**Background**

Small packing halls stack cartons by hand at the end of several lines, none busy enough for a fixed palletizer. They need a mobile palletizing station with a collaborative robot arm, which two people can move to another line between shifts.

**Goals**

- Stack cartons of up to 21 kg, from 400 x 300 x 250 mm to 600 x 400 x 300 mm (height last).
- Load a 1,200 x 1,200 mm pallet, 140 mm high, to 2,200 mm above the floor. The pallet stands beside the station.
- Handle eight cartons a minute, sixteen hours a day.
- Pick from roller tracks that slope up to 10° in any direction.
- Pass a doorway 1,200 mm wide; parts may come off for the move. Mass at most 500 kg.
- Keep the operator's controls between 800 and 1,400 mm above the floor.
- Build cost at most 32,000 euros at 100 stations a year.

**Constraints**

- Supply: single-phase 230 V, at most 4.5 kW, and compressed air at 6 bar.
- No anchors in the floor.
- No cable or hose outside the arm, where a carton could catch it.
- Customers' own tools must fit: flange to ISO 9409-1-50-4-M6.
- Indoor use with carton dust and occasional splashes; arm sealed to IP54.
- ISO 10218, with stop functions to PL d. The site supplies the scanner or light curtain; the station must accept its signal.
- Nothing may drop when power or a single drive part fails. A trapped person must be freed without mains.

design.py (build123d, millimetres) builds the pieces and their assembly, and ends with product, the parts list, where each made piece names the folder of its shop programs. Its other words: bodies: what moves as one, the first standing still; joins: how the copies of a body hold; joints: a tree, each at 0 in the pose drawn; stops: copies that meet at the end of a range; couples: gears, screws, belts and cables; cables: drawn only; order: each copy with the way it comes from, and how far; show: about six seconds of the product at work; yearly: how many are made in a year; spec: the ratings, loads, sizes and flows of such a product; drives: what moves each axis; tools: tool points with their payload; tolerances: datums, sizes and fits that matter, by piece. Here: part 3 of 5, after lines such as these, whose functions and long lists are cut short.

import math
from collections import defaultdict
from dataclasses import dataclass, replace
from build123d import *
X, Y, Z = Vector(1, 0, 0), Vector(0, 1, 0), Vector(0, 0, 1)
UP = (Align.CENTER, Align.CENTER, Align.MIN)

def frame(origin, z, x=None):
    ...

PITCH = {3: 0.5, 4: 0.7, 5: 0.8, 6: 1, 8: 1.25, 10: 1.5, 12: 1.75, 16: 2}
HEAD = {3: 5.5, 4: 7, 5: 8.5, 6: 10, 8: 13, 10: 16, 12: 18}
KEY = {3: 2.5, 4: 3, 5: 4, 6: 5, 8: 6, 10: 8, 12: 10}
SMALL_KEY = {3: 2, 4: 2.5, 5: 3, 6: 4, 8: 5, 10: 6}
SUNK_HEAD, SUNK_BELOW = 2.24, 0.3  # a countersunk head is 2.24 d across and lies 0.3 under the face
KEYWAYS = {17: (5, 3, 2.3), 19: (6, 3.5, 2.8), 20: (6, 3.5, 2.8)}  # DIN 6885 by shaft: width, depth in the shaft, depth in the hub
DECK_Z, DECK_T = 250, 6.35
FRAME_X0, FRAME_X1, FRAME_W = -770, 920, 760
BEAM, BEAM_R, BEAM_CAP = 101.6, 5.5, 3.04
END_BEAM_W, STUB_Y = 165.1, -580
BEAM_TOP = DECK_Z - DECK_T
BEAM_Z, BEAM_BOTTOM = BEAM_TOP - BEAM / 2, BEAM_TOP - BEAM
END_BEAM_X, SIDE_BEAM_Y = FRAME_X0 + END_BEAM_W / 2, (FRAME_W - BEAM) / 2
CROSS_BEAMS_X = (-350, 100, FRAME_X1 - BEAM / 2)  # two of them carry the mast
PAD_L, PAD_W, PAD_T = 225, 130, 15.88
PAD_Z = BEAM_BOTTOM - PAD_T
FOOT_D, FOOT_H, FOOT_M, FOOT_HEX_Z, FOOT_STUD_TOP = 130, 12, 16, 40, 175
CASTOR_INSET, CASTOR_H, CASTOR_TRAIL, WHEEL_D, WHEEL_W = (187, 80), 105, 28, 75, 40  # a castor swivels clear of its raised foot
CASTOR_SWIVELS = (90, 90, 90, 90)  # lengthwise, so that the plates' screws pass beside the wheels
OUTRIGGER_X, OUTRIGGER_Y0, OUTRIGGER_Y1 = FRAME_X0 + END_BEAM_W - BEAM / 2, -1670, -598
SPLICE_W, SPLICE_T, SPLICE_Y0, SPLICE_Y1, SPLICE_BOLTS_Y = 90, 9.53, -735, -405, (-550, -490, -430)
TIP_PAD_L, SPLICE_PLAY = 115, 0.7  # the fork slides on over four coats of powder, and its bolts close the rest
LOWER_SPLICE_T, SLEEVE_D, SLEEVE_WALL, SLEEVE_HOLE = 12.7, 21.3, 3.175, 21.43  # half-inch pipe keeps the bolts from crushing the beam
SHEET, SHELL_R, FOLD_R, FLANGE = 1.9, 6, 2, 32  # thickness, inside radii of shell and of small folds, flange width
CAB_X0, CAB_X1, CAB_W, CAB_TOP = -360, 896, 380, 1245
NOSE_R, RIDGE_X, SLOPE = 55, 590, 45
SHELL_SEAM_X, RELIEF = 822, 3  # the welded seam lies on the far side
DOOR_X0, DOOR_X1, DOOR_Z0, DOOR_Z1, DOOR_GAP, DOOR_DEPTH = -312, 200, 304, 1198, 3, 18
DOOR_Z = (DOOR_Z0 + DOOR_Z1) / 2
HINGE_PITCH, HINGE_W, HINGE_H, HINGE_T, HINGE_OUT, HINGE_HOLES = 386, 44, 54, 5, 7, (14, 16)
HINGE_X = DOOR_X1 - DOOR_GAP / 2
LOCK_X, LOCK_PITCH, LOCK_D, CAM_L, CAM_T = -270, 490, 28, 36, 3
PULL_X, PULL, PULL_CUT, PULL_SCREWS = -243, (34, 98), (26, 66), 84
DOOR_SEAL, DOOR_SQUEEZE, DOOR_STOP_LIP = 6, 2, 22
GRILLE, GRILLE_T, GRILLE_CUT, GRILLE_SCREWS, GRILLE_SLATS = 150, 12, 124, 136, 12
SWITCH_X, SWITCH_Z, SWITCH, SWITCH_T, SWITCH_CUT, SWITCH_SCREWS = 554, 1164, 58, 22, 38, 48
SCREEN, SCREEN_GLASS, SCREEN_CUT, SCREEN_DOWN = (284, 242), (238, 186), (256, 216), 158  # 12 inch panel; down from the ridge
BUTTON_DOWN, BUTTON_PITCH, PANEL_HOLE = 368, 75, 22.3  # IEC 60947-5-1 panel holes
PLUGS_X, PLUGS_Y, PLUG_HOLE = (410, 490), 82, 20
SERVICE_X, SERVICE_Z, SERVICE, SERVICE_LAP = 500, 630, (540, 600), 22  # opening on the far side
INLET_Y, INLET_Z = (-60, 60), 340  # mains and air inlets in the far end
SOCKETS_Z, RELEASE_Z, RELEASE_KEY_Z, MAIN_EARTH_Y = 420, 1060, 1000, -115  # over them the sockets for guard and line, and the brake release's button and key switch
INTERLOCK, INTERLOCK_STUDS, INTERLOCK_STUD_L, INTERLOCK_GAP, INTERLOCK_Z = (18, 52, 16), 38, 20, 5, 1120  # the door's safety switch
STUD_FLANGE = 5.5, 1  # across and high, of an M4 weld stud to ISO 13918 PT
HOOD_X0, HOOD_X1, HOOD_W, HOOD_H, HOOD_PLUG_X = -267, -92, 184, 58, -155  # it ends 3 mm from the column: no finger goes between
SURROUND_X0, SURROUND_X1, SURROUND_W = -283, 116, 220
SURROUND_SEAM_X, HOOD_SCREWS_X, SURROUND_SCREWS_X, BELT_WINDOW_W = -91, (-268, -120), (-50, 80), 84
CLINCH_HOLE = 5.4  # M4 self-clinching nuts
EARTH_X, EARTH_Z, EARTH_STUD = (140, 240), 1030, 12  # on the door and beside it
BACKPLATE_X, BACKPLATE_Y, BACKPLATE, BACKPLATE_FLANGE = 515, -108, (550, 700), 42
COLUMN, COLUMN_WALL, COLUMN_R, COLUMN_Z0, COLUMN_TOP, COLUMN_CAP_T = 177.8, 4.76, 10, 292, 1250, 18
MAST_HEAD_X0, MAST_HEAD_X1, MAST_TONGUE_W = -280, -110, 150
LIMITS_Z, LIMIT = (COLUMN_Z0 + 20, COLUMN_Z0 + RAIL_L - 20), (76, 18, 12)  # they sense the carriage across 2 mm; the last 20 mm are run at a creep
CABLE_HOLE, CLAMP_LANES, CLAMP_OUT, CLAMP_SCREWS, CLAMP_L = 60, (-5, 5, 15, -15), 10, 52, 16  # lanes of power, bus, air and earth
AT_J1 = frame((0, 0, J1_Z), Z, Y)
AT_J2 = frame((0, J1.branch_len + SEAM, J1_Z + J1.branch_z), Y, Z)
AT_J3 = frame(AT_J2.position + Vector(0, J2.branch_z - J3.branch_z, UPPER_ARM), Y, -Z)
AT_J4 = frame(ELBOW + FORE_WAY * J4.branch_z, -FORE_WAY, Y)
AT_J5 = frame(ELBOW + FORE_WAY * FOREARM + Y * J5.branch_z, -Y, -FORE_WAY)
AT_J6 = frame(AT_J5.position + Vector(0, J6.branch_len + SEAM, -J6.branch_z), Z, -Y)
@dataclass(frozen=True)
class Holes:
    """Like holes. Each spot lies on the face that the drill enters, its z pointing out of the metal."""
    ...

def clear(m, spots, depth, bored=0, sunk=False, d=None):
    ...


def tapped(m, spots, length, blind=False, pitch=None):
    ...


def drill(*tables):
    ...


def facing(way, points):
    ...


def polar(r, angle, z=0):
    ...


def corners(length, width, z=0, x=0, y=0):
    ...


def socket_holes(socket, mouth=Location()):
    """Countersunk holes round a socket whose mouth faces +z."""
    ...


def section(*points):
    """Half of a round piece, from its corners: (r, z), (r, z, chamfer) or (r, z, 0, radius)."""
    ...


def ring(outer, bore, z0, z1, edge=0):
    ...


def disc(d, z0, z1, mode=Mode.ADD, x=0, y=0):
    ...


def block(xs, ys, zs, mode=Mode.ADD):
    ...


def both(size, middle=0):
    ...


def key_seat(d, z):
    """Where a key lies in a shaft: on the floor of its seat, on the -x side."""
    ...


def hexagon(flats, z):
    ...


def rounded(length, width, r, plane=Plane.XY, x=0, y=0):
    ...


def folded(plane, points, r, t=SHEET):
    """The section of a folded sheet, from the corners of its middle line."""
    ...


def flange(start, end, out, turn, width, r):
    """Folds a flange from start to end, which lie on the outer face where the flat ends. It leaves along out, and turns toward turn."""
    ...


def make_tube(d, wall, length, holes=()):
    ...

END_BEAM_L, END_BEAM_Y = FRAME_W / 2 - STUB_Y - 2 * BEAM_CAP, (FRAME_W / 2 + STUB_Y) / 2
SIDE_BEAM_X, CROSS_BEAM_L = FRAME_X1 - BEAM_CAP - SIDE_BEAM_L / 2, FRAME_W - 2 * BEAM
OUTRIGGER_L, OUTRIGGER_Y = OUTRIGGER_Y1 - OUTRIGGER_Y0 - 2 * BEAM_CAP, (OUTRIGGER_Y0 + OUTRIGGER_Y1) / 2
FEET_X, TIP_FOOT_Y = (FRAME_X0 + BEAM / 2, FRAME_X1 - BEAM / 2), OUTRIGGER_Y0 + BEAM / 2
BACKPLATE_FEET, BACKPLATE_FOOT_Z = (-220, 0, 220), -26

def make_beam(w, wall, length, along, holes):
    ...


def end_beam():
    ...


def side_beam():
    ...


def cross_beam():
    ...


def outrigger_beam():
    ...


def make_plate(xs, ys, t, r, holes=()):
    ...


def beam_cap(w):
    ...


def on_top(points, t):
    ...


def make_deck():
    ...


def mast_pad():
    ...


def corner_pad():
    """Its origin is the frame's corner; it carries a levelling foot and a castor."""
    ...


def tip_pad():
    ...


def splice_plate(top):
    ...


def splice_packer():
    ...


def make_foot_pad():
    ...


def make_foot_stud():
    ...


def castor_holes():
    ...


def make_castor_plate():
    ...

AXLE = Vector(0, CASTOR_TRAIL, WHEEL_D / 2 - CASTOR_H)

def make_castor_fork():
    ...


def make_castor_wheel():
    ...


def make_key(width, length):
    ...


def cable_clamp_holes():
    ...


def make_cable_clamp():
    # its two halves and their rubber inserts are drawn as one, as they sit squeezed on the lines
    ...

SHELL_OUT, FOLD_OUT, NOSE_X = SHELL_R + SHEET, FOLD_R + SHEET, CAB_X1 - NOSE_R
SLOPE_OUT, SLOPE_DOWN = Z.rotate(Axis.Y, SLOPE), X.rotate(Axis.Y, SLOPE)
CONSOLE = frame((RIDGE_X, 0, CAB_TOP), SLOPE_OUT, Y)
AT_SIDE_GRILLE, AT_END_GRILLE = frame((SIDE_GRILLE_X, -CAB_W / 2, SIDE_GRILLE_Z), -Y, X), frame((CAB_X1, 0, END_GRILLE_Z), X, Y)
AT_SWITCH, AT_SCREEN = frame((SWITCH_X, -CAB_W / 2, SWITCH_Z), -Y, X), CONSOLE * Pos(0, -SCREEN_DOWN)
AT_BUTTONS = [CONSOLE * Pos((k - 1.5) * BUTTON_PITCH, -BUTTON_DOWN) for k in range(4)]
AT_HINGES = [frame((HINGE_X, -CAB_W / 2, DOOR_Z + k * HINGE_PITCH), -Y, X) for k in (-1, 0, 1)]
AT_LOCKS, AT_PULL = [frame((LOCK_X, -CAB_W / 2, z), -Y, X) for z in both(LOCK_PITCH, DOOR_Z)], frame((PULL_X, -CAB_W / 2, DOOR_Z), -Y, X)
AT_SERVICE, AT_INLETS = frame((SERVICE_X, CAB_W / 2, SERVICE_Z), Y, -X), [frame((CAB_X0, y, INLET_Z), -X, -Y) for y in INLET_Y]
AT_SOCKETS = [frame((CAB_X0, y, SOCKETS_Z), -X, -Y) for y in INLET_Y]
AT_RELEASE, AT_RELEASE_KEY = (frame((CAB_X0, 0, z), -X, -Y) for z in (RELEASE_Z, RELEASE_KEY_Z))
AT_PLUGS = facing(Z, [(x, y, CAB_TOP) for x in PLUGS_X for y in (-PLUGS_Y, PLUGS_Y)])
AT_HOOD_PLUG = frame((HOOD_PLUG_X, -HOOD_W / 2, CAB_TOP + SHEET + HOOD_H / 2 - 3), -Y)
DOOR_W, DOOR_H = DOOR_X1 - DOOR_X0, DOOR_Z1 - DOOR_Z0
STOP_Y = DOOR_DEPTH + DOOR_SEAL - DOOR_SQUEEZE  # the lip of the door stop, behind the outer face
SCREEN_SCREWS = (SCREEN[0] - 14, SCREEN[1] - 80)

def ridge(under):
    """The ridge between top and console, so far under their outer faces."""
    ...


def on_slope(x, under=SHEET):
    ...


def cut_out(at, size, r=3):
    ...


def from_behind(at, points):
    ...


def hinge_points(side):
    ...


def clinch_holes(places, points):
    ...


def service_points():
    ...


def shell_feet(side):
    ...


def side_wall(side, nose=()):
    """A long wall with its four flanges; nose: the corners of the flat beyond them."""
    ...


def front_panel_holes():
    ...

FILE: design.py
def make_front_panel():
    """The door side, which runs on round both corners of the console end."""
    half, cut, notch = CAB_W / 2, on_slope(SHELL_SEAM_X), SHELL_OUT + 2
    nose = [Vector(SHELL_SEAM_X, 0, DECK_Z + notch), Vector(SHELL_SEAM_X + RELIEF, 0, DECK_Z + notch), Vector(SHELL_SEAM_X + RELIEF, 0, DECK_Z), Vector(NOSE_X, 0, DECK_Z), on_slope(NOSE_X),
            cut + SLOPE_DOWN * RELIEF, cut + SLOPE_DOWN * RELIEF - SLOPE_OUT * notch, cut - SLOPE_OUT * notch]
    with BuildPart() as panel:
        side_wall(-1, nose)
        for side in (-1, 1):
            middle = Vector(NOSE_X, side * (half - NOSE_R), DECK_Z)
            arc = Edge.make_three_point_arc(*(middle + polar(NOSE_R, a - 45 + 45 * side) for a in (0, 45, 90)))
            skin = Face.extrude(arc, Z * (CAB_TOP - DECK_Z)).split(Plane(cut, z_dir=SLOPE_OUT), Keep.BOTTOM)
            thicken(skin, SHEET)
        block((CAB_X1 - SHEET, CAB_X1), both(CAB_W - 2 * NOSE_R), (DECK_Z, on_slope(CAB_X1).Z))
        with BuildSketch(Plane.XZ.offset(-half)):
            Polygon((SHELL_SEAM_X, DECK_Z), (NOSE_X, DECK_Z), (NOSE_X, on_slope(NOSE_X).Z), (cut.X, cut.Z), align=None)
        extrude(amount=SHEET, dir=-Y)
        cut_out(frame(((DOOR_X0 + DOOR_X1) / 2, -half, DOOR_Z), -Y, X), (DOOR_W, DOOR_H))
        for at, size in ((AT_SIDE_GRILLE, GRILLE_CUT), (AT_END_GRILLE, GRILLE_CUT), (AT_SWITCH, SWITCH_CUT)):
            cut_out(at, (size, size), 2)
        drill(*front_panel_holes())
    return panel.part


def back_panel_holes():
    return [clinch_holes([AT_SERVICE], service_points()), shell_feet(1)]


def make_back_panel():
    with BuildPart() as panel:
        side_wall(1)
        cut_out(AT_SERVICE, SERVICE, 10)
        drill(*back_panel_holes())
    return panel.part


def make_end_panel():
    half, zs = CAB_W / 2 - FLANGE, (DECK_Z + SHELL_OUT, CAB_TOP - SHEET - SHELL_OUT)
    with BuildPart() as panel:
        block((CAB_X0, CAB_X0 + SHEET), (-half, half), zs)
        for z, out in zip(zs, (-Z, Z)):
            flange((CAB_X0, -half, z), (CAB_X0, half, z), out, X, FLANGE, SHELL_R)
        drill(Holes([*AT_INLETS, *AT_SOCKETS, AT_RELEASE, AT_RELEASE_KEY], PANEL_HOLE, SHEET))
    return panel.part


def cover_points(xs):
    return [(x, y) for x in xs for y in both(SURROUND_W - 14)]


def top_panel_holes():
    return [clinch_holes([Pos(0, 0, CAB_TOP)], cover_points(HOOD_SCREWS_X + SURROUND_SCREWS_X)), from_behind(AT_SCREEN, corners(*SCREEN_SCREWS)), Holes(AT_BUTTONS, PANEL_HOLE, SHEET), Holes(AT_PLUGS, PLUG_HOLE, SHEET)]


def make_top_panel():
    """Top and console in one; it lies on the flanges of the walls, and widens to cover the round corners."""
    down = lambda x: (on_slope(x) - CONSOLE.position).dot(SLOPE_DOWN)
    step, start, end, half = down(SHELL_SEAM_X) + RELIEF, down(NOSE_X), down(CAB_X1), CAB_W / 2
    middle = [Vector(CAB_X0 + SHELL_OUT, 0, CAB_TOP - SHEET / 2), ridge(SHEET / 2), CONSOLE.position + SLOPE_DOWN * step - SLOPE_OUT * (SHEET / 2)]
    with BuildPart() as panel:
        extrude(folded(Plane.XZ, [(p.X, p.Z) for p in middle], SHELL_R), half - SHELL_OUT, both=True)
        with BuildSketch(Plane(CONSOLE)):
            with Locations((0, -step)):
                Rectangle(CAB_W, start - step, align=(Align.CENTER, Align.MAX))
                Rectangle(CAB_W - 2 * NOSE_R, end - step, align=(Align.CENTER, Align.MAX))
            with BuildSketch(mode=Mode.PRIVATE) as corner:
                with Locations(*((y, -start) for y in both(CAB_W - 2 * NOSE_R))):
                    Ellipse(NOSE_R, end - start)
                with Locations((0, -start)):
                    Rectangle(2 * CAB_W, CAB_W, align=(Align.CENTER, Align.MIN), mode=Mode.SUBTRACT)
            add(corner.sketch)
        extrude(amount=-SHEET)
        opening = (HOOD_X0 - 3, COLUMN / 2 + 6)
        cut_out(Pos(sum(opening) / 2, 0, CAB_TOP), (opening[1] - opening[0], COLUMN + 12), 6)
        cut_out(AT_SCREEN, SCREEN_CUT)
        drill(*top_panel_holes())
    return panel.part


def tray(xs, ys, depth, sides="NESW"):
    """A sheet whose outer face is z = 0, with flanges folded down on the sides named."""
    (x0, x1), (y0, y1) = ((low + FOLD_OUT * (a in sides), high - FOLD_OUT * (b in sides)) for (low, high), a, b in ((xs, "W", "E"), (ys, "S", "N")))
    block((x0, x1), (y0, y1), (-SHEET, 0))
    edges = {"N": ((x0, y1), (x1, y1), Y), "S": ((x0, y0), (x1, y0), -Y), "E": ((x1, y0), (x1, y1), X), "W": ((x0, y0), (x0, y1), -X)}
    for name in sides:
        flange(*edges[name], -Z, depth, FOLD_R)


AT_DOOR = frame(((DOOR_X0 + DOOR_X1) / 2, -CAB_W / 2, DOOR_Z), -Y, X)
PULL_POINTS = [Vector(0, y) for y in both(PULL_SCREWS)]


def door_holes():
    own = lambda places: [AT_DOOR.inverse() * at for at in places]
    return [clinch_holes(own(AT_HINGES), hinge_points(-1)), clinch_holes(own([AT_PULL]), PULL_POINTS), Holes(own(AT_LOCKS), PANEL_HOLE, SHEET)]


def make_door():
    with BuildPart() as door:
        tray(both(DOOR_W - 2 * DOOR_GAP), both(DOOR_H - 2 * DOOR_GAP), DOOR_DEPTH)
        cut_out(AT_DOOR.inverse() * AT_PULL, PULL_CUT)
        drill(*door_holes())
    return door.part


def stop_section():
    return folded(Plane.XY, [(-26, 1.5 * SHEET), (-1, 1.5 * SHEET), (-1, STOP_Y + SHEET / 2), (DOOR_STOP_LIP, STOP_Y + SHEET / 2)], FOLD_R)


def make_door_stop():
    """A Z strip behind either side of the opening: the door presses on its front, the cams on its back. Its windows clear the hinges' nuts."""
    with BuildPart() as stop:
        extrude(stop_section(), DOOR_H, dir=Z)
        drill(Holes(facing(-Y, [(DOOR_X1 - HINGE_X - p.X, SHEET, at.position.Z - DOOR_Z0 + p.Y) for at in AT_HINGES for p in hinge_points(1)]), 9.5, SHEET))
    return stop.part


def make_door_rail():
    """The same strip above and below; its lip ends at those of the door stops."""
    with BuildPart() as rail:
        extrude(stop_section(), DOOR_W, dir=Z)
        for zs in ((0, DOOR_STOP_LIP + 0.5), (DOOR_W - DOOR_STOP_LIP - 0.5, DOOR_W)):
            block((-4, DOOR_STOP_LIP), (STOP_Y - FOLD_R - 1, STOP_Y + SHEET), zs, Mode.SUBTRACT)
    return rail.part


def make_door_seal():
    with BuildPart() as seal:
        block(both(DOOR_W - 4), both(DOOR_H - 4), (-STOP_Y, DOOR_SEAL - STOP_Y))
        block(both(DOOR_W - 24), both(DOOR_H - 24), (-STOP_Y, 0), Mode.SUBTRACT)
    return seal.part


def service_cover():
    w, h = (size + 2 * SERVICE_LAP for size in SERVICE)
    return both(w), both(h), SHEET, 8, [clear(4, facing(Z, [p + Z * SHEET for p in service_points()]), SHEET)]


def cover_holes(xs):
    return clear(4, on_top(cover_points(xs), SHEET), SHEET, d=5.5)


def make_surround():
    """Closes the cabinet's top round three sides of the column, and slides off it."""
    with BuildPart() as surround:
        extrude(rounded(SURROUND_X1 - SURROUND_SEAM_X, SURROUND_W, 2, x=(SURROUND_SEAM_X + SURROUND_X1) / 2), SHEET)
        cut_out(Pos(-COLUMN / 2, 0), (2 * COLUMN + 4, COLUMN + 4), COLUMN_R + 2)
        drill(cover_holes(SURROUND_SCREWS_X))
    return surround.part


def make_hood_plate():
    """Closes the fourth side, and with the mast head under its window shuts the belt in. It lifts off with the hood, whatever the column's height."""
    x0, x1 = HOOD_X0 + SHEET, MAST_HEAD_X1 + 5
    with BuildPart() as plate:
        extrude(rounded(SURROUND_SEAM_X - SURROUND_X0, SURROUND_W, 2, x=(SURROUND_X0 + SURROUND_SEAM_X) / 2), SHEET)
        cut_out(Pos((x0 + x1) / 2, 0), (x1 - x0, BELT_WINDOW_W))
        drill(cover_holes(HOOD_SCREWS_X))
    return plate.part


AT_HOOD = Pos((HOOD_X0 + HOOD_X1) / 2, 0, CAB_TOP + SHEET + HOOD_H)


def make_hood():
    with BuildPart() as hood:
        tray(both(HOOD_X1 - HOOD_X0), both(HOOD_W), HOOD_H)
        drill(Holes([AT_HOOD.inverse() * AT_HOOD_PLUG], PLUG_HOLE, SHEET))
    return hood.part


# ------------------------------------------------------------------ bought fittings; z = 0 is the panel's outer face
def hinge_holes(side):
    return clear(4, facing(Z, [p + Z * HINGE_T for p in hinge_points(side)]), HINGE_T, sunk=True)


def make_hinge_leaf(side):
    knuckles = [(-HINGE_H / 2, -10), (10, HINGE_H / 2)] if side > 0 else [(-9.9, 9.9)]
    with BuildPart() as leaf:
        extrude(rounded(HINGE_W / 2 - 6.4, HINGE_H, 4, x=side * (HINGE_W / 4 + 3.2)), HINGE_T)
        for y0, y1 in knuckles:
            block((side * 2, side * 11), (y0, y1), (0, HINGE_T))
            with Locations(frame((0, y0, HINGE_OUT), Y)):
                Cylinder(6, y1 - y0, align=UP)
        with Locations(frame((0, 0, HINGE_OUT), Y)):
            Cylinder(3, 22) if side > 0 else Cylinder(3.04, 22, mode=Mode.SUBTRACT)
        drill(hinge_holes(side))
    return leaf.part


PANEL_THREAD, CAM_Z = (22, 1.5), -STOP_Y - SHEET


def make_panel_barrel(head_d, head_h, length, bore=0, bore_z=0):
    """Anything that is held in a 22 mm hole by a nut."""
    with BuildPart() as barrel:
        revolve(section((0, -length), (10, -length), (10, -17), (PANEL_THREAD[0] / 2, -16), (PANEL_THREAD[0] / 2, 0), (head_d / 2, 0), (head_d / 2, head_h, 1.5), (0, head_h)), Axis.Z)
        if bore:
            disc(bore + 0.1, bore_z, head_h, Mode.SUBTRACT)
    return barrel.part


def make_nut(m, flats, height):
    with BuildPart() as nut:
        extrude(hexagon(flats, 0), height)
        revolve(section((m / 2, 0), (flats * 0.58, 0, flats * 0.07), (flats * 0.58, height, flats * 0.07), (m / 2, height)), Axis.Z, mode=Mode.INTERSECT)
    return nut.part


def weld_nut_holes():
    return [tapped(6, on_top([(0, 0)], 7), 7)]


def make_weld_nut():
    with BuildPart() as nut:
        disc(18.5, 0, 2)
        extrude(hexagon(10, 2), 5)
        drill(*weld_nut_holes())
    return nut.part


def lock_spindle_holes():
    return [tapped(5, facing(-Z, [(0, 0, CAM_Z - CAM_T + 0.2)]), 11)]


def make_lock_spindle():
    with BuildPart() as spindle:
        disc(14, CAM_Z, 6)
        block(both(8), both(8), (CAM_Z - CAM_T + 0.2, CAM_Z))
        block(both(3), both(10), (2, 6), Mode.SUBTRACT)
        drill(*lock_spindle_holes())
    return spindle.part


def make_lock_cam():
    with BuildPart() as cam:
        with BuildSketch(Plane.XY.offset(CAM_Z)):
            with Locations((4.5 - CAM_L / 2, 0)):
                SlotOverall(CAM_L + 9, 18)
            Rectangle(8.1, 8.1, mode=Mode.SUBTRACT)
        extrude(amount=-CAM_T)
        with BuildSketch(Plane.YZ.offset(-12)):  # ramps that draw the door in
            for side in (-1, 1):
                Polygon((3 * side, CAM_Z), (10 * side, CAM_Z), (10 * side, CAM_Z - 2.2), align=None)
        extrude(amount=CAM_L, dir=-X, mode=Mode.SUBTRACT)
    return cam.part


def interlock_holes():
    return clear(4, on_top([(0, y) for y in both(INTERLOCK_STUDS)], INTERLOCK[2]), INTERLOCK[2])


def make_interlock(height):
    """Either half of the door's safety switch; the one on the door reaches in past the stop."""
    with BuildPart() as half:
        extrude(rounded(*INTERLOCK[:2], 2), INTERLOCK[2])
        block(both(INTERLOCK[0]), both(INTERLOCK_STUDS - 20), (0, height))
        drill(interlock_holes())
        with Locations(*((0, y) for y in both(INTERLOCK_STUDS))):
            Cylinder(STUD_FLANGE[0] / 2 + 0.5, STUD_FLANGE[1] + 0.4, align=UP, mode=Mode.SUBTRACT)
    return half.part


def make_weld_stud(m, length):
    with BuildPart() as stud:
        disc(m, 0, length)
        disc(STUD_FLANGE[0], 0, STUD_FLANGE[1])
    return stud.part


def pull_holes():
    return clear(4, facing(Z, [p + Z * 4 for p in PULL_POINTS]), 4, sunk=True)


def make_pull():
    with BuildPart() as pull:
        extrude(rounded(*PULL, 3), 4)
        extrude(rounded(PULL_CUT[0] - 0.6, PULL_CUT[1] - 0.6, 3), -14)
        extrude(rounded(PULL_CUT[0] - 4, PULL_CUT[1] - 4, 2, Plane.XY.offset(-12)), 16, mode=Mode.SUBTRACT)
        drill(pull_holes())
    return pull.part


FAN, FAN_T, FAN_SCREWS = 120, 38, 105  # standard 120 mm fan


def grille_holes():
    return [tapped(4, facing(-Z, corners(GRILLE_SCREWS, GRILLE_SCREWS) + corners(FAN_SCREWS, FAN_SCREWS)), 9.5)]


def make_grille():
    pitch = (GRILLE - 24) / GRILLE_SLATS
    with BuildPart() as grille:
        extrude(rounded(GRILLE, GRILLE, 5), GRILLE_T)
        chamfer(grille.edges().group_by(Axis.Z)[-1], 2)
        with BuildSketch(Plane.YZ):
            with Locations(*(((k - (GRILLE_SLATS - 1) / 2) * pitch, 0) for k in range(GRILLE_SLATS))):
                Polygon((0, 0), (5, 0), (0, GRILLE_T), (-5, GRILLE_T), align=None)
        extrude(amount=GRILLE_CUT / 2, both=True, mode=Mode.SUBTRACT)
        for p in corners(FAN_SCREWS, FAN_SCREWS):
            disc(9, 0, GRILLE_T - 1, x=p.X, y=p.Y)
        drill(*grille_holes())
    return grille.part


def fan_holes():
    return clear(4, facing(-Z, corners(FAN_SCREWS, FAN_SCREWS, -FAN_T)), FAN_T, bored=1)


def make_fan():
    with BuildPart() as fan:
        extrude(rounded(FAN, FAN, 6), -FAN_T)
        disc(FAN - 4, -FAN_T, 0, Mode.SUBTRACT)
        disc(44, -FAN_T, -3)
        for angle in (0, 45, 90, 135):  # finger guard
            with Locations(Rot(0, 0, angle)):
                block(both(FAN - 2), both(3), (-FAN_T, 2 - FAN_T))
        for d in (64, 82, 100):
            revolve(ring(d + 2, d - 2, -FAN_T, 2 - FAN_T), Axis.Z)
        with PolarLocations(36, 7), Locations(Pos(0, 0, -FAN_T / 2) * Rot(35, 0, 0)):
            Box(36, 26, 1.5)
        drill(fan_holes())
    return fan.part


def main_switch_holes():
    return [tapped(4, facing(-Z, corners(SWITCH_SCREWS, SWITCH_SCREWS)), 10)]


def make_main_switch():
    with BuildPart() as switch:
        extrude(rounded(SWITCH, SWITCH, 4), SWITCH_T)
        extrude(rounded(SWITCH_CUT - 1, SWITCH_CUT - 1, 2), -60)
        disc(10.1, 6, SWITCH_T, Mode.SUBTRACT)
        drill(*main_switch_holes())
    return switch.part


def make_switch_handle():
    with BuildPart() as handle:
        disc(10, 6.05, SWITCH_T + 1)
        disc(34, SWITCH_T + 0.1, SWITCH_T + 6)
        extrude(rounded(52, 12, 5, Plane.XY.offset(SWITCH_T + 5), x=-10), 15)
    return handle.part


def screen_holes():
    return [tapped(4, facing(-Z, corners(*SCREEN_SCREWS)), 5.2)]

def make_screen():
    with BuildPart() as screen:
        extrude(rounded(*SCREEN, 4), 6)
        chamfer(screen.edges().group_by(Axis.Z)[-1], 1)
        extrude(rounded(SCREEN_CUT[0] - 1, SCREEN_CUT[1] - 1, 3), -38)
        block(both(SCREEN_GLASS[0]), both(SCREEN_GLASS[1]), (3, 6), Mode.SUBTRACT)
        drill(*screen_holes())
    return screen.part


def make_screen_glass():
    with BuildPart() as glass:
        block(both(SCREEN_GLASS[0]), both(SCREEN_GLASS[1]), (3, 5))
    return glass.part


def make_button_cap():
    with BuildPart() as cap:
        revolve(section((0, -5), (9.5, -5), (9.5, 6, 0, 1.5), (0, 6)), Axis.Z)
    return cap.part


def make_stop_mushroom():
    with BuildPart() as mushroom:
        revolve(section((0, 0), (9.5, 0), (9.5, 16), (20, 16, 1), (20, 30, 0, 8), (0, 32)), Axis.Z)
    return mushroom.part


def make_blanking_plug():
    r = PLUG_HOLE / 2
    with BuildPart() as plug:
        revolve(section((0, -SHEET - 2.5), (r - 0.5, -SHEET - 2.5), (r + 0.8, -SHEET - 0.5), (r + 0.8, -SHEET), (r, -SHEET), (r, 0), (r + 3, 0), (r + 2, 2), (0, 2.5)), Axis.Z)
    return plug.part


# ------------------------------------------------------------------ backplate and what it carries
AT_BACKPLATE = frame((BACKPLATE_X, BACKPLATE_Y, DECK_Z), Y, -X)
EAR_T, DIN_RAIL_V, DIN_RAIL_L = 2, 600, 540
EARTH_POINT = Pos(255, 675)
CHAIN_V, CHAIN_BRACKET, CHAIN_SCREWS = 470, (234, 271, 60, 150), (250, 36)  # the bracket: across from and to, height, reach
# The energy chain hangs in a loop 134 wide. With the lift down its short leg is 40 long and it clears the deck; with the lift up the other leg is the short one, 25 long.
CHAIN_LINKS, CHAIN_PITCH, CHAIN_R, CHAIN_T, CHAIN_W, CHAIN_OVER_DECK = 30, 20, 63, 16, 50, 37
AT_CHAIN_BRACKET, CHAIN_CLAMP = AT_BACKPLATE * Pos(0, CHAIN_V), frame((CHAIN_BRACKET[1] + SHEET / 2, 0, -BACKPLATE_Y), X, Z)
WALL_Y, SENSOR_Y, RISER_X = CAB_W / 2 - 18, CAB_W / 2 - 10, 200  # where the lines run along the back panel, clear of the carriage
MAINS_Z, AIR_Z, MOTOR_LEADS_Z = DECK_Z + 30, INLET_Z + 20, (1117, 1103)
BRAKE_LEAD_Z, MAIN_EARTH_Z, SOCKET_LEADS_Z, DOOR_LEAD_Z = 332, 385, (410, 435), DOOR_Z1 + 15
# diameter and y of a line, and x, z and way of its clips
CLIPS = {(8, WALL_Y): [(-150, MAINS_Z, X), (80, MAINS_Z, X), (RISER_X, 560, Z), (RISER_X, 1000, Z), (-220, MOTOR_LEADS_Z[0], X), (40, MOTOR_LEADS_Z[0], X)],
         (10, WALL_Y): [(-80, AIR_Z, X)], (3, SENSOR_Y): [(x, z, X) for x in (-200, -40, 120) for z in LIMITS_Z],
         (5, WALL_Y): [(x, z, X) for x in (-180, 80) for z in (BRAKE_LEAD_Z, MAIN_EARTH_Z, *SOCKET_LEADS_Z, RELEASE_KEY_Z, RELEASE_Z, MOTOR_LEADS_Z[1])]}
DOOR_CLIPS_X, DOOR_LEAD_Y, DOOR_LEAD_D = (-240, -50, 140), SHEET - SENSOR_Y, 4  # the door switch's cable has four cores, two for each channel
AT_DECK_EARTH, AT_COVER_EARTH = Pos(293, 60, DECK_Z), frame((301, CAB_W / 2, 900), -Y)
STAY_V, STAY_L, STAY_SCREWS = 686, 400, (-170, 0, 170)
AT_STAY = AT_BACKPLATE * Pos(0, STAY_V, -SHEET)
# name: what it is, its middle across and up, width, height, depth, grams, finish
SCREWED_UNITS = {
    "Bus supply": ("power supply 230 V AC to 72 V DC 3 kW, 4.5 kW for 3 s, current-limited", -110, 140, 278, 178, 64, 4000, "zinc steel"),
    "Braking resistor": ("braking resistor 3 ohm 300 W with chopper and thermal cut-out", 80, 140, 60, 178, 32, 700, "aluminium"),
    "Air valve": ("bistable solenoid valve 3/2 G1/4 24 V 2 W", 150, 140, 30, 90, 36, 180, "aluminium"),
    "Filter regulator": ("filter regulator G1/4 0.5 to 8 bar with gauge and 24 V pressure switch", 215, 140, 52, 150, 58, 450, "dark grey plastic"),
    "Controller": ("robot motion controller with EtherCAT and CAN FD, 24 V 60 W", 90, 360, 240, 160, 72, 2600, "dark grey paint"),
    "Lift drive": ("servo drive 230 V 1 kW, EtherCAT, 24 V logic, with safe torque off, braking chopper, dynamic brake and a brake output that has its own 24 V input", -70, 360, 56, 160, 150, 1500, "black plastic"),
    "Mains filter": ("mains filter 250 V 30 A", -180, 360, 76, 120, 52, 650, "zinc steel"),
    "Lift resistor": ("braking resistor 50 ohm 200 W with thermal cut-out", -247, 360, 40, 160, 30, 380, "aluminium"),
}
# name: what it is, its middle across, width, height, depth, grams, finish
RAIL_UNITS = {
    "Breaker": ("circuit breaker 2-pole C25 with residual current trip", -247, 36, 86, 72, 250, "white plastic"),
    "Bus breaker": ("electronic DC circuit breaker 80 V 32 A, latching: off after 3 s over 36 A, or after 50 ms under 50 V", -218.5, 18, 86, 72, 130, "white plastic"),
    "Earth fault relay": ("DC earth fault relay 24 V for the link from minus to earth, latching at 0.3 A", -199, 18, 86, 72, 110, "white plastic"),
    "Contactor A": ("safety contactor 3-pole 50 A, coil 24 V", -165.5, 46, 82, 96, 520, "grey plastic"),
    "Contactor B": ("safety contactor 3-pole 50 A, coil 24 V", -118, 46, 82, 96, 520, "grey plastic"),
    "Brake relay": ("safety output module 24 V, two force-guided relays in series, two poles of 6 A", -82.5, 22.5, 100, 114, 170, "yellow plastic"),
    "Safety relay": ("configurable safety relay 24 V, PL d, eight two-channel inputs, six two-pole outputs of 2 A, instant or delayed", -47, 45, 100, 114, 320, "yellow plastic"),
    "Logic supply": ("power supply 230 V AC to 24 V DC 240 W", 8.5, 63, 125, 114, 1000, "zinc steel"),
    "Fuse block": ("electronic fuse 24 V, four channels of 4 A", 56.5, 30, 90, 98, 140, "grey plastic"),
    "IO module": ("EtherCAT I/O module, 24 points, 24 V", 104, 62, 100, 70, 220, "light grey plastic"),
    "Gateway": ("remote service gateway 24 V 5 W", 152.5, 32, 100, 76, 200, "black plastic"),
    "Terminals": ("terminal block row 10 mm2 57 A with earth terminals", 208, 76, 56, 48, 260, "grey plastic"),
}


def unit_holes(w, h):
    return clear(4, on_top([(x, y) for x in (both(w - 30) if w > 100 else (0,)) for y in both(h + 14)], EAR_T), EAR_T)


def din_rail_holes():
    return clear(4, on_top([(x, 0) for x in (-230, 0, 230)], 1), 1)


def chain_bracket_holes():
    u, apart = CHAIN_SCREWS
    return [clear(4, on_top([(u, v) for v in both(apart)], SHEET), SHEET), clinch_holes([CHAIN_CLAMP], [(x, 0) for x in both(CLAMP_SCREWS)])]


def make_chain_bracket():
    """Holds the fixed end of the energy chain out from the backplate, straight across from the column's clamp."""
    start, corner, height, reach = CHAIN_BRACKET
    with BuildPart() as bracket:
        extrude(folded(Plane.XZ, [(start, SHEET / 2), (corner, SHEET / 2), (corner, reach)], FOLD_R), height / 2, both=True)
        drill(*chain_bracket_holes())
    return bracket.part


def backplate_holes():
    points = [spot.position + Vector(u, v, -EAR_T) for _, u, v, w, h, *_ in SCREWED_UNITS.values() for spot in unit_holes(w, h).spots]
    points += [spot.position + Vector(0, DIN_RAIL_V, -1) for spot in din_rail_holes().spots]
    points += [spot.position + Vector(0, CHAIN_V, -SHEET) for spot in chain_bracket_holes()[0].spots]
    return [clinch_holes([Location()], points), clear(6, facing(Y, [(u, SHEET, BACKPLATE_FOOT_Z) for u in BACKPLATE_FEET]), SHEET, d=8),
            clear(4, on_top([(u, STAY_V) for u in STAY_SCREWS], 0), SHEET, d=5.5)]


def make_backplate():
    with BuildPart() as plate:
        tray(both(BACKPLATE[0]), (0, BACKPLATE[1]), BACKPLATE_FLANGE, "ESW")
        drill(*backplate_holes())
    return plate.part


def stay_holes():
    return clinch_holes([Location()], [(u, 0) for u in STAY_SCREWS])


def make_backplate_stay():
    """A Z strip on the front panel, which holds the backplate's top. z = 0 is the backplate's back."""
    wall = 2.5 * SHEET - CAB_W / 2 - BACKPLATE_Y
    with BuildPart() as stay:
        extrude(folded(Plane.YZ, [(12, -SHEET / 2), (-16, -SHEET / 2), (-16, wall), (-42, wall)], FOLD_R), STAY_L / 2, both=True)
        drill(stay_holes())
    return stay.part


def unit_case(w, h, z, depth):
    """A case with cooling slots in front and a terminal ledge at top and bottom."""
    block(both(w), both(h), (z, depth - 10))
    block(both(w), both(h - 32), (z, depth))
    with Locations((0, 0, depth)), GridLocations(0, 8, 1, max(int((h - 44) / 8), 1)):
        Box(w - 10, 3, 2, mode=Mode.SUBTRACT)


def make_screwed_unit(w, h, depth):
    with BuildPart() as unit:
        extrude(rounded(w, h + 26, 2), EAR_T)
        unit_case(w, h, EAR_T, depth)
        drill(unit_holes(w, h))
    return unit.part


def make_rail_unit(w, h, depth):
    with BuildPart() as unit:
        unit_case(w, h, 4, depth)
        block(both(w), both(27.1), (4, 7.5), Mode.SUBTRACT)
        block(both(w), both(35), (6.5, 7.5), Mode.SUBTRACT)
    return unit.part


def make_earth_stud():
    with BuildPart() as stud:
        disc(6, 0, EARTH_STUD)
        disc(12, 0, 3)
        extrude(hexagon(10, 3), 5)
    return stud.part


def make_cable_clip(d, out):
    with BuildPart() as clip:
        extrude(rounded(19, 19, 2), 2.5)
        block(both(5), both(d + 3), (0, out + d / 2 + 1.5))
        with Locations(frame((0, 0, out), X)):
            Cylinder(d / 2, 6, mode=Mode.SUBTRACT)
    return clip.part


def make_din_rail():
    half = [(13.5, 0), (13.5, 6.5), (17.5, 6.5), (17.5, 7.5), (12.5, 7.5), (12.5, 1)]  # EN 60715 top hat rail 35 x 7.5
    with BuildPart() as rail:
        with BuildSketch(Plane.YZ):
            Polygon(*half, *((-y, z) for y, z in reversed(half)), align=None)
        extrude(amount=DIN_RAIL_L / 2, both=True)
        drill(din_rail_holes())
    return rail.part


# ================================================================== standard parts
def make_screw(kind, m, length):
    r, tip = m / 2, min(0.12 * m, 0.6)
    head, top, key = {
        "ISO4762": ([(r, 0), (HEAD[m] / 2, 0), (HEAD[m] / 2, m, 0.08 * m)], m, KEY[m]),
        "ISO7380": ([(r, 0), (0.95 * m, 0), (0.95 * m, 0.1 * m), (0.72 * m, 0.38 * m), (0.38 * m, 0.55 * m)], 0.55 * m, SMALL_KEY.get(m)),
        "ISO10642": ([(r, r - SUNK_HEAD * r), (SUNK_HEAD * r, 0)], 0, SMALL_KEY.get(m)),
        "ISO4026": ([(r, 0)], 0, m / 2),
    }[kind]
    with BuildPart() as screw:
        revolve(section((0, -length), (r, -length, tip), *head, (0, top)), Axis.Z)
        extrude(hexagon(key, top), -(0.55 if kind == "ISO4762" else 0.4) * m, mode=Mode.SUBTRACT)
    return screw.part


def make_clinch_nut():
    with BuildPart() as nut:
        revolve(section((2, -0.9), (CLINCH_HOLE / 2, -0.9), (CLINCH_HOLE / 2, 0), (3.95, 0), (3.95, 2), (2, 2)), Axis.Z)
    return nut.part


def make_dowel(d, length):
    with BuildPart() as dowel:
        revolve(section((0, 0), (d / 2, 0, 0.6), (d / 2, length, 0.6), (0, length)), Axis.Z)
    return dowel.part


# ================================================================== the list of pieces, their places and their order
STEEL, SHEET_STEEL, ALUMINIUM, CASTING = "mild steel S235", "steel DC01", "aluminium 6061-T6", "aluminium A356"  # the castings are A356-T6, heat-treated at the foundry
FRAME_BLACK, WHITE, SILVER, BLACK_ANODISED = "#2e2e30 paint", "#f2f2f3 paint", "#c4c5c7 paint", "#141416 anodised"
PIECES, SHAPES, PLACES, BODIES, JOINS = {}, {}, defaultdict(list), defaultdict(list), []
JOINTS, COUPLES, DRIVES = [], [], []
# each joint's place, the body of its housing and that of its output flange
SEATS = {"J1": (AT_J1, "shoulder", "column"), "J2": (AT_J2, "upper arm", "shoulder"), "J3": (AT_J3, "upper arm", "elbow"),
         "J4": (AT_J4, "elbow", "forearm"), "J5": (AT_J5, "forearm", "wrist"), "J6": (AT_J6, "wrist", "tool")}


def threads_of(holes):
    return [{"male": False, "d": t.thread, "pitch": t.pitch, "from": s.position, "to": (s * Pos(0, 0, -t.thread_len)).position} for t in holes if t.thread for s in t.spots]


def made(name, material, finish, *shape, **words):
    PIECES[name], SHAPES[name] = {"folder": name.lower().replace(" ", "_"), "material": material, "finish": finish, **words}, shape
    return name


def bought(name, what, finish, grams, *shape, holes=(), male=(), material=None):
    """holes: its tapped holes; male: diameter, pitch and the two z of a thread on its axis."""
    threads = threads_of(holes) + ([{"male": True, "d": male[0], "pitch": male[1], "from": Z * male[2], "to": Z * male[3]}] if male else [])
    entry = {"bought": what, "finish": finish, "grams": grams, "material": material, "threads": threads}
    PIECES[name], SHAPES[name] = {key: value for key, value in entry.items() if value}, shape
    return name


def place(name, body, *places):
    first = len(PLACES[name]) + 1
    PLACES[name] += places
    names = [f"{name}-{first + k}" for k in range(len(places))]
    BODIES[body] += names
    return names


def join(how, ones, others):
    JOINS.extend([a, b, how] for a in ones for b in others)


def way_of(at, way=Z):
    return (at * Pos(way)).position - at.position


def put(names, way=None, travel=60):
    return {"put": names, **({"from": way, "travel": travel} if way is not None else {})}


def put_along(names, *moves):
    return {"put": names, "path": moves}


def group(name, steps, way=None, travel=60):
    return [{"group": name, "steps": steps}, put(["@" + name], way, travel)]


def screws(kind, m, length, body, seats, at=Location(), black=False, zinc=False):
    """Places screws, and gives a step for each way that they go in. Black ones are of alloy steel, the cap screws class 12.9; those with zinc flake are class 10.9;
    the others are A2-70. All in the arm, the gripper, the lift and the locks go in with thread locker."""
    title = {"ISO4762": "Cap screw", "ISO7380": "Button screw", "ISO10642": "Countersunk screw", "ISO4026": "Set screw"}[kind]
    finish = "blackened steel" if black else "zinc steel" if zinc else "stainless steel"
    name = bought(f"{title} M{m}x{length}" + " black" * black + " zinc" * zinc, f"{kind} M{m}x{length}", finish, None, make_screw, kind, m, length)
    ways = defaultdict(list)
    for seat in seats:
        ways[tuple(round(v, 6) for v in way_of(at * seat))] += place(name, body, at * seat)
    return [put(names, way, length + 2) for way, names in ways.items()]


def socket_screws(k, body, mouth):
    """Each pulls 10 kN (M6) or 4 kN (M4), a tenth to a fifth of it to close the play: they grip 1900 N m at J2, 1050 at J3 and 210 in the wrist."""
    return screws("ISO10642", k.m, k.length, body, socket_holes(k).seats, mouth, zinc=True)


def flange_screws(k, body, holes, at):
    """Each pulls 11 kN (M6) or 8 kN (M5); the drives' peak torques put 2.7 and 2.3 kN on them. They come in from the side of the tube."""
    (step,) = screws("ISO4762", k.m, k.length, body, holes.seats, at, black=True)
    along = Vector(step["from"]) * (step["travel"] + holes.counterbore[1])
    return [put_along([name], along, way_of(at, seat.position - Z * seat.position.Z) * 3) for name, seat in zip(step["put"], holes.seats)]


def dowels(d, length, body, piece, spots, out):
    """Presses dowels into a piece, until they stand so far out of it."""
    names = place(bought(f"Dowel {d}x{length}", f"ISO2338 {d}x{length}", "steel", None, make_dowel, d, length), body, *(spot * Pos(0, 0, out - length) for spot in spots))
    join("press", names, piece)
    return put(names, way_of(spots[0]), length + 2)


def socket_dowels(k, body, piece, holes, at):
    return dowels(*k.dowel, body, piece, [at * spot for spot in holes.spots], k.dowel[1] - holes.depth)


def hinge(name, on, moves, at, way=Z, **words):
    JOINTS.append({"name": name, "type": "hinge", "on": on, "moves": moves, "at": at.position, "axis": way_of(at, way), **words})


def levelling_foot(x, y, pad_z=PAD_Z):
    what = "levelling foot M16 x 170, pad 130"
    pad = place(bought("Foot pad", what, "black plastic", 260, make_foot_pad), "frame", Pos(x, y))
    stud = place(bought("Foot stud", what, "zinc steel", 300, make_foot_stud, male=(FOOT_M, PITCH[FOOT_M], FOOT_STUD_TOP, FOOT_HEX_Z + 14)), "frame", Pos(x, y))
    nut = place(bought("Lock nut M16", "ISO4035 M16", "zinc steel", None, make_nut, FOOT_M, 24, 8), "frame", Pos(x, y, pad_z - 8))
    return group(f"foot {pad[0]}", [put(pad + stud), put(nut, Z)], -Z)


def castor(number, x, y):
    what, at = "swivel castor 75 x 40 mm, cast polyamide, 250 kg", Pos(x, y, PAD_Z)
    swivel, wheel = f"castor {number}", f"wheel {number}"
    at_fork = at * Rot(0, 0, CASTOR_SWIVELS[number - 1])
    axle = at_fork * frame(AXLE, X)
    parts = place(bought("Castor plate", what, "zinc steel", 330, make_castor_plate), "frame", at)
    parts += place(bought("Castor fork", what, "zinc steel", 280, make_castor_fork), swivel, at_fork)
    parts += place(bought("Castor wheel", what, "black plastic", 205, make_castor_wheel), wheel, axle)
    hinge(swivel, "frame", swivel, at)
    hinge(wheel, swivel, wheel, axle)
    return [put(parts, -Z, 20), *screws("ISO4762", 8, 16, "frame", castor_holes().seats, at)]


def steel(name, *shape, **words):
    return made(name, STEEL, FRAME_BLACK, *shape, **words)


def build_frame():
    sides_y = (-SIDE_BEAM_Y, SIDE_BEAM_Y)
    end = place(steel("End beam", make_beam, *end_beam()), "frame", Pos(END_BEAM_X, END_BEAM_Y, BEAM_Z))
    sides = place(steel("Side beam", make_beam, *side_beam()), "frame", *(Pos(SIDE_BEAM_X, y, BEAM_Z) for y in sides_y))
    crosses = place(steel("Cross beam", make_beam, *cross_beam()), "frame", *(Pos(x, 0, BEAM_Z) for x in CROSS_BEAMS_X))
    end_caps = place(steel("End beam cap", make_plate, *beam_cap(END_BEAM_W)), "frame", *(frame((END_BEAM_X, END_BEAM_Y + k * END_BEAM_L / 2, BEAM_Z), Y * k, X) for k in (-1, 1)))
    cap = steel("Beam cap", make_plate, *beam_cap(BEAM))
    caps = place(cap, "frame", *(frame((FRAME_X1 - BEAM_CAP, y, BEAM_Z), X, Y) for y in sides_y))
    deck = place(steel("Deck", make_deck), "frame", Pos(0, 0, BEAM_TOP))
    mast = place(steel("Mast pad", make_plate, *mast_pad()), "frame", Pos(0, 0, BEAM_TOP - PAD_T))
    sleeves = place(steel("Crush sleeve", make_tube, SLEEVE_D, SLEEVE_WALL, BEAM), "frame", *(Pos(OUTRIGGER_X, y, BEAM_BOTTOM) for y in SPLICE_BOLTS_Y))
    join("weld", sleeves, end)
    steps = [put(end), put(sleeves, Z, 110), put(sides, X), put(crosses, Z, 110), put(end_caps[:1], -Y), put(end_caps[1:], Y), put(caps, X), put(deck, Z), put(mast, -Z, 110),
             earth_stud("frame", AT_DECK_EARTH, deck)]
    for ones, others in ((sides, end + crosses), (end, end_caps), (sides[:1], caps[:1]), (sides[1:], caps[1:]), (deck, end + sides + crosses + mast), (mast, crosses[:2])):
        join("weld", ones, others)
    frame_corners = [(x, i, j) for x, i in ((FRAME_X0, 1), (FRAME_X1, -1)) for j in (1, -1)]
    for x, i, j in frame_corners:
        pad = place(steel("Corner pad", make_plate, *corner_pad(), threads=threads_of(corner_pad()[4])), "frame", frame((x, -j * FRAME_W / 2, PAD_Z if i == j else BEAM_BOTTOM), Z * (i * j), X * i))
        join("weld", pad, [sides[j < 0]] + end * (i > 0))
        steps.append(put(pad, -Z))
    for number, (x, i, j) in enumerate(frame_corners, 1):
        steps += castor(number, x + i * CASTOR_INSET[0], -j * (FRAME_W / 2 - CASTOR_INSET[1])) + levelling_foot(x + i * BEAM / 2, -j * SIDE_BEAM_Y)

    # the outrigger forks over the stub, and comes off for transport
    low = Pos(0, 0, -SPLICE_PLAY)
    beam = place(steel("Outrigger", make_beam, *outrigger_beam()), "frame", low * Pos(OUTRIGGER_X, OUTRIGGER_Y, BEAM_Z))
    caps = place(cap, "frame", *(low * frame((OUTRIGGER_X, OUTRIGGER_Y + k * OUTRIGGER_L / 2, BEAM_Z), Y * k, X) for k in (-1, 1)))
    tip = place(steel("Tip pad", make_plate, *tip_pad(), threads=threads_of(tip_pad()[4])), "frame", low * Pos(OUTRIGGER_X, TIP_FOOT_Y, PAD_Z))
    packer = place(steel("Splice packer", make_plate, *splice_packer()), "frame", low * Pos(OUTRIGGER_X, 0, BEAM_TOP))
    upper = place(steel("Upper splice plate", make_plate, *splice_plate(True)), "frame", Pos(OUTRIGGER_X, 0, DECK_Z))
    lower = place(steel("Lower splice plate", make_plate, *splice_plate(False)), "frame", low * Pos(OUTRIGGER_X, 0, BEAM_BOTTOM - LOWER_SPLICE_T))
    join("weld", beam, caps + tip + packer + lower)
    join("weld", packer, upper)
    steps += group("outrigger", [put(beam), put(caps[:1], -Y), put(caps[1:], Y), put(tip + lower, -Z), put(packer, Z), put(upper, Z), *levelling_foot(OUTRIGGER_X, TIP_FOOT_Y, PAD_Z - SPLICE_PLAY)], -Y, 200)
    return steps + screws("ISO10642", 10, 130, "frame", splice_plate(True)[4][0].seats, Pos(OUTRIGGER_X, 0, DECK_Z), black=True)


def cable_clamp(body, at):
    """Either end of the energy chain; its links are drawn with the cables"""
    what = f"energy chain {CHAIN_W} x {CHAIN_T}, R{CHAIN_R}, {CHAIN_LINKS} links of {CHAIN_PITCH}, between two end brackets with strain relief for four lines"
    clamp = place(bought("Cable clamp", what, "black plastic", 105, make_cable_clamp), body, at)
    return [put(clamp, way_of(at)), *screws("ISO4762", 4, 25, body, cable_clamp_holes().seats, at)]


def clinch_nuts(body, panel, holes, at=Location()):
    """Presses nuts in from behind a sheet."""
    seats = [at * spot * Pos(0, 0, -SHEET) * Rot(180, 0, 0) for spot in holes.spots]
    nuts = place(bought("Clinch nut M4", "CLINCH M4", "zinc steel", None, make_clinch_nut), body, *seats)
    join("press", nuts, panel)
    return put(nuts, way_of(seats[0]), 4)


def earth_stud(body, at, panel):
    stud = place(bought("Earth stud", "weld stud M6 x 12 with nut and ring terminal", "copper", 8, make_earth_stud), body, at)
    join("weld", stud, panel)
    return put(stud, way_of(at), 15)


def key(body, shaft, x, d, z, length):
    width = KEYWAYS[d][0]
    name = place(bought(f"Key {width}x{length}", f"parallel key {width} x {width} x {length} to DIN 6885 A", "steel", round(width ** 2 * length / 135), make_key, width, length), body, Pos(x, 0) * key_seat(d, z))
    join("press", name, shaft)
    return put(name, -X, 10)
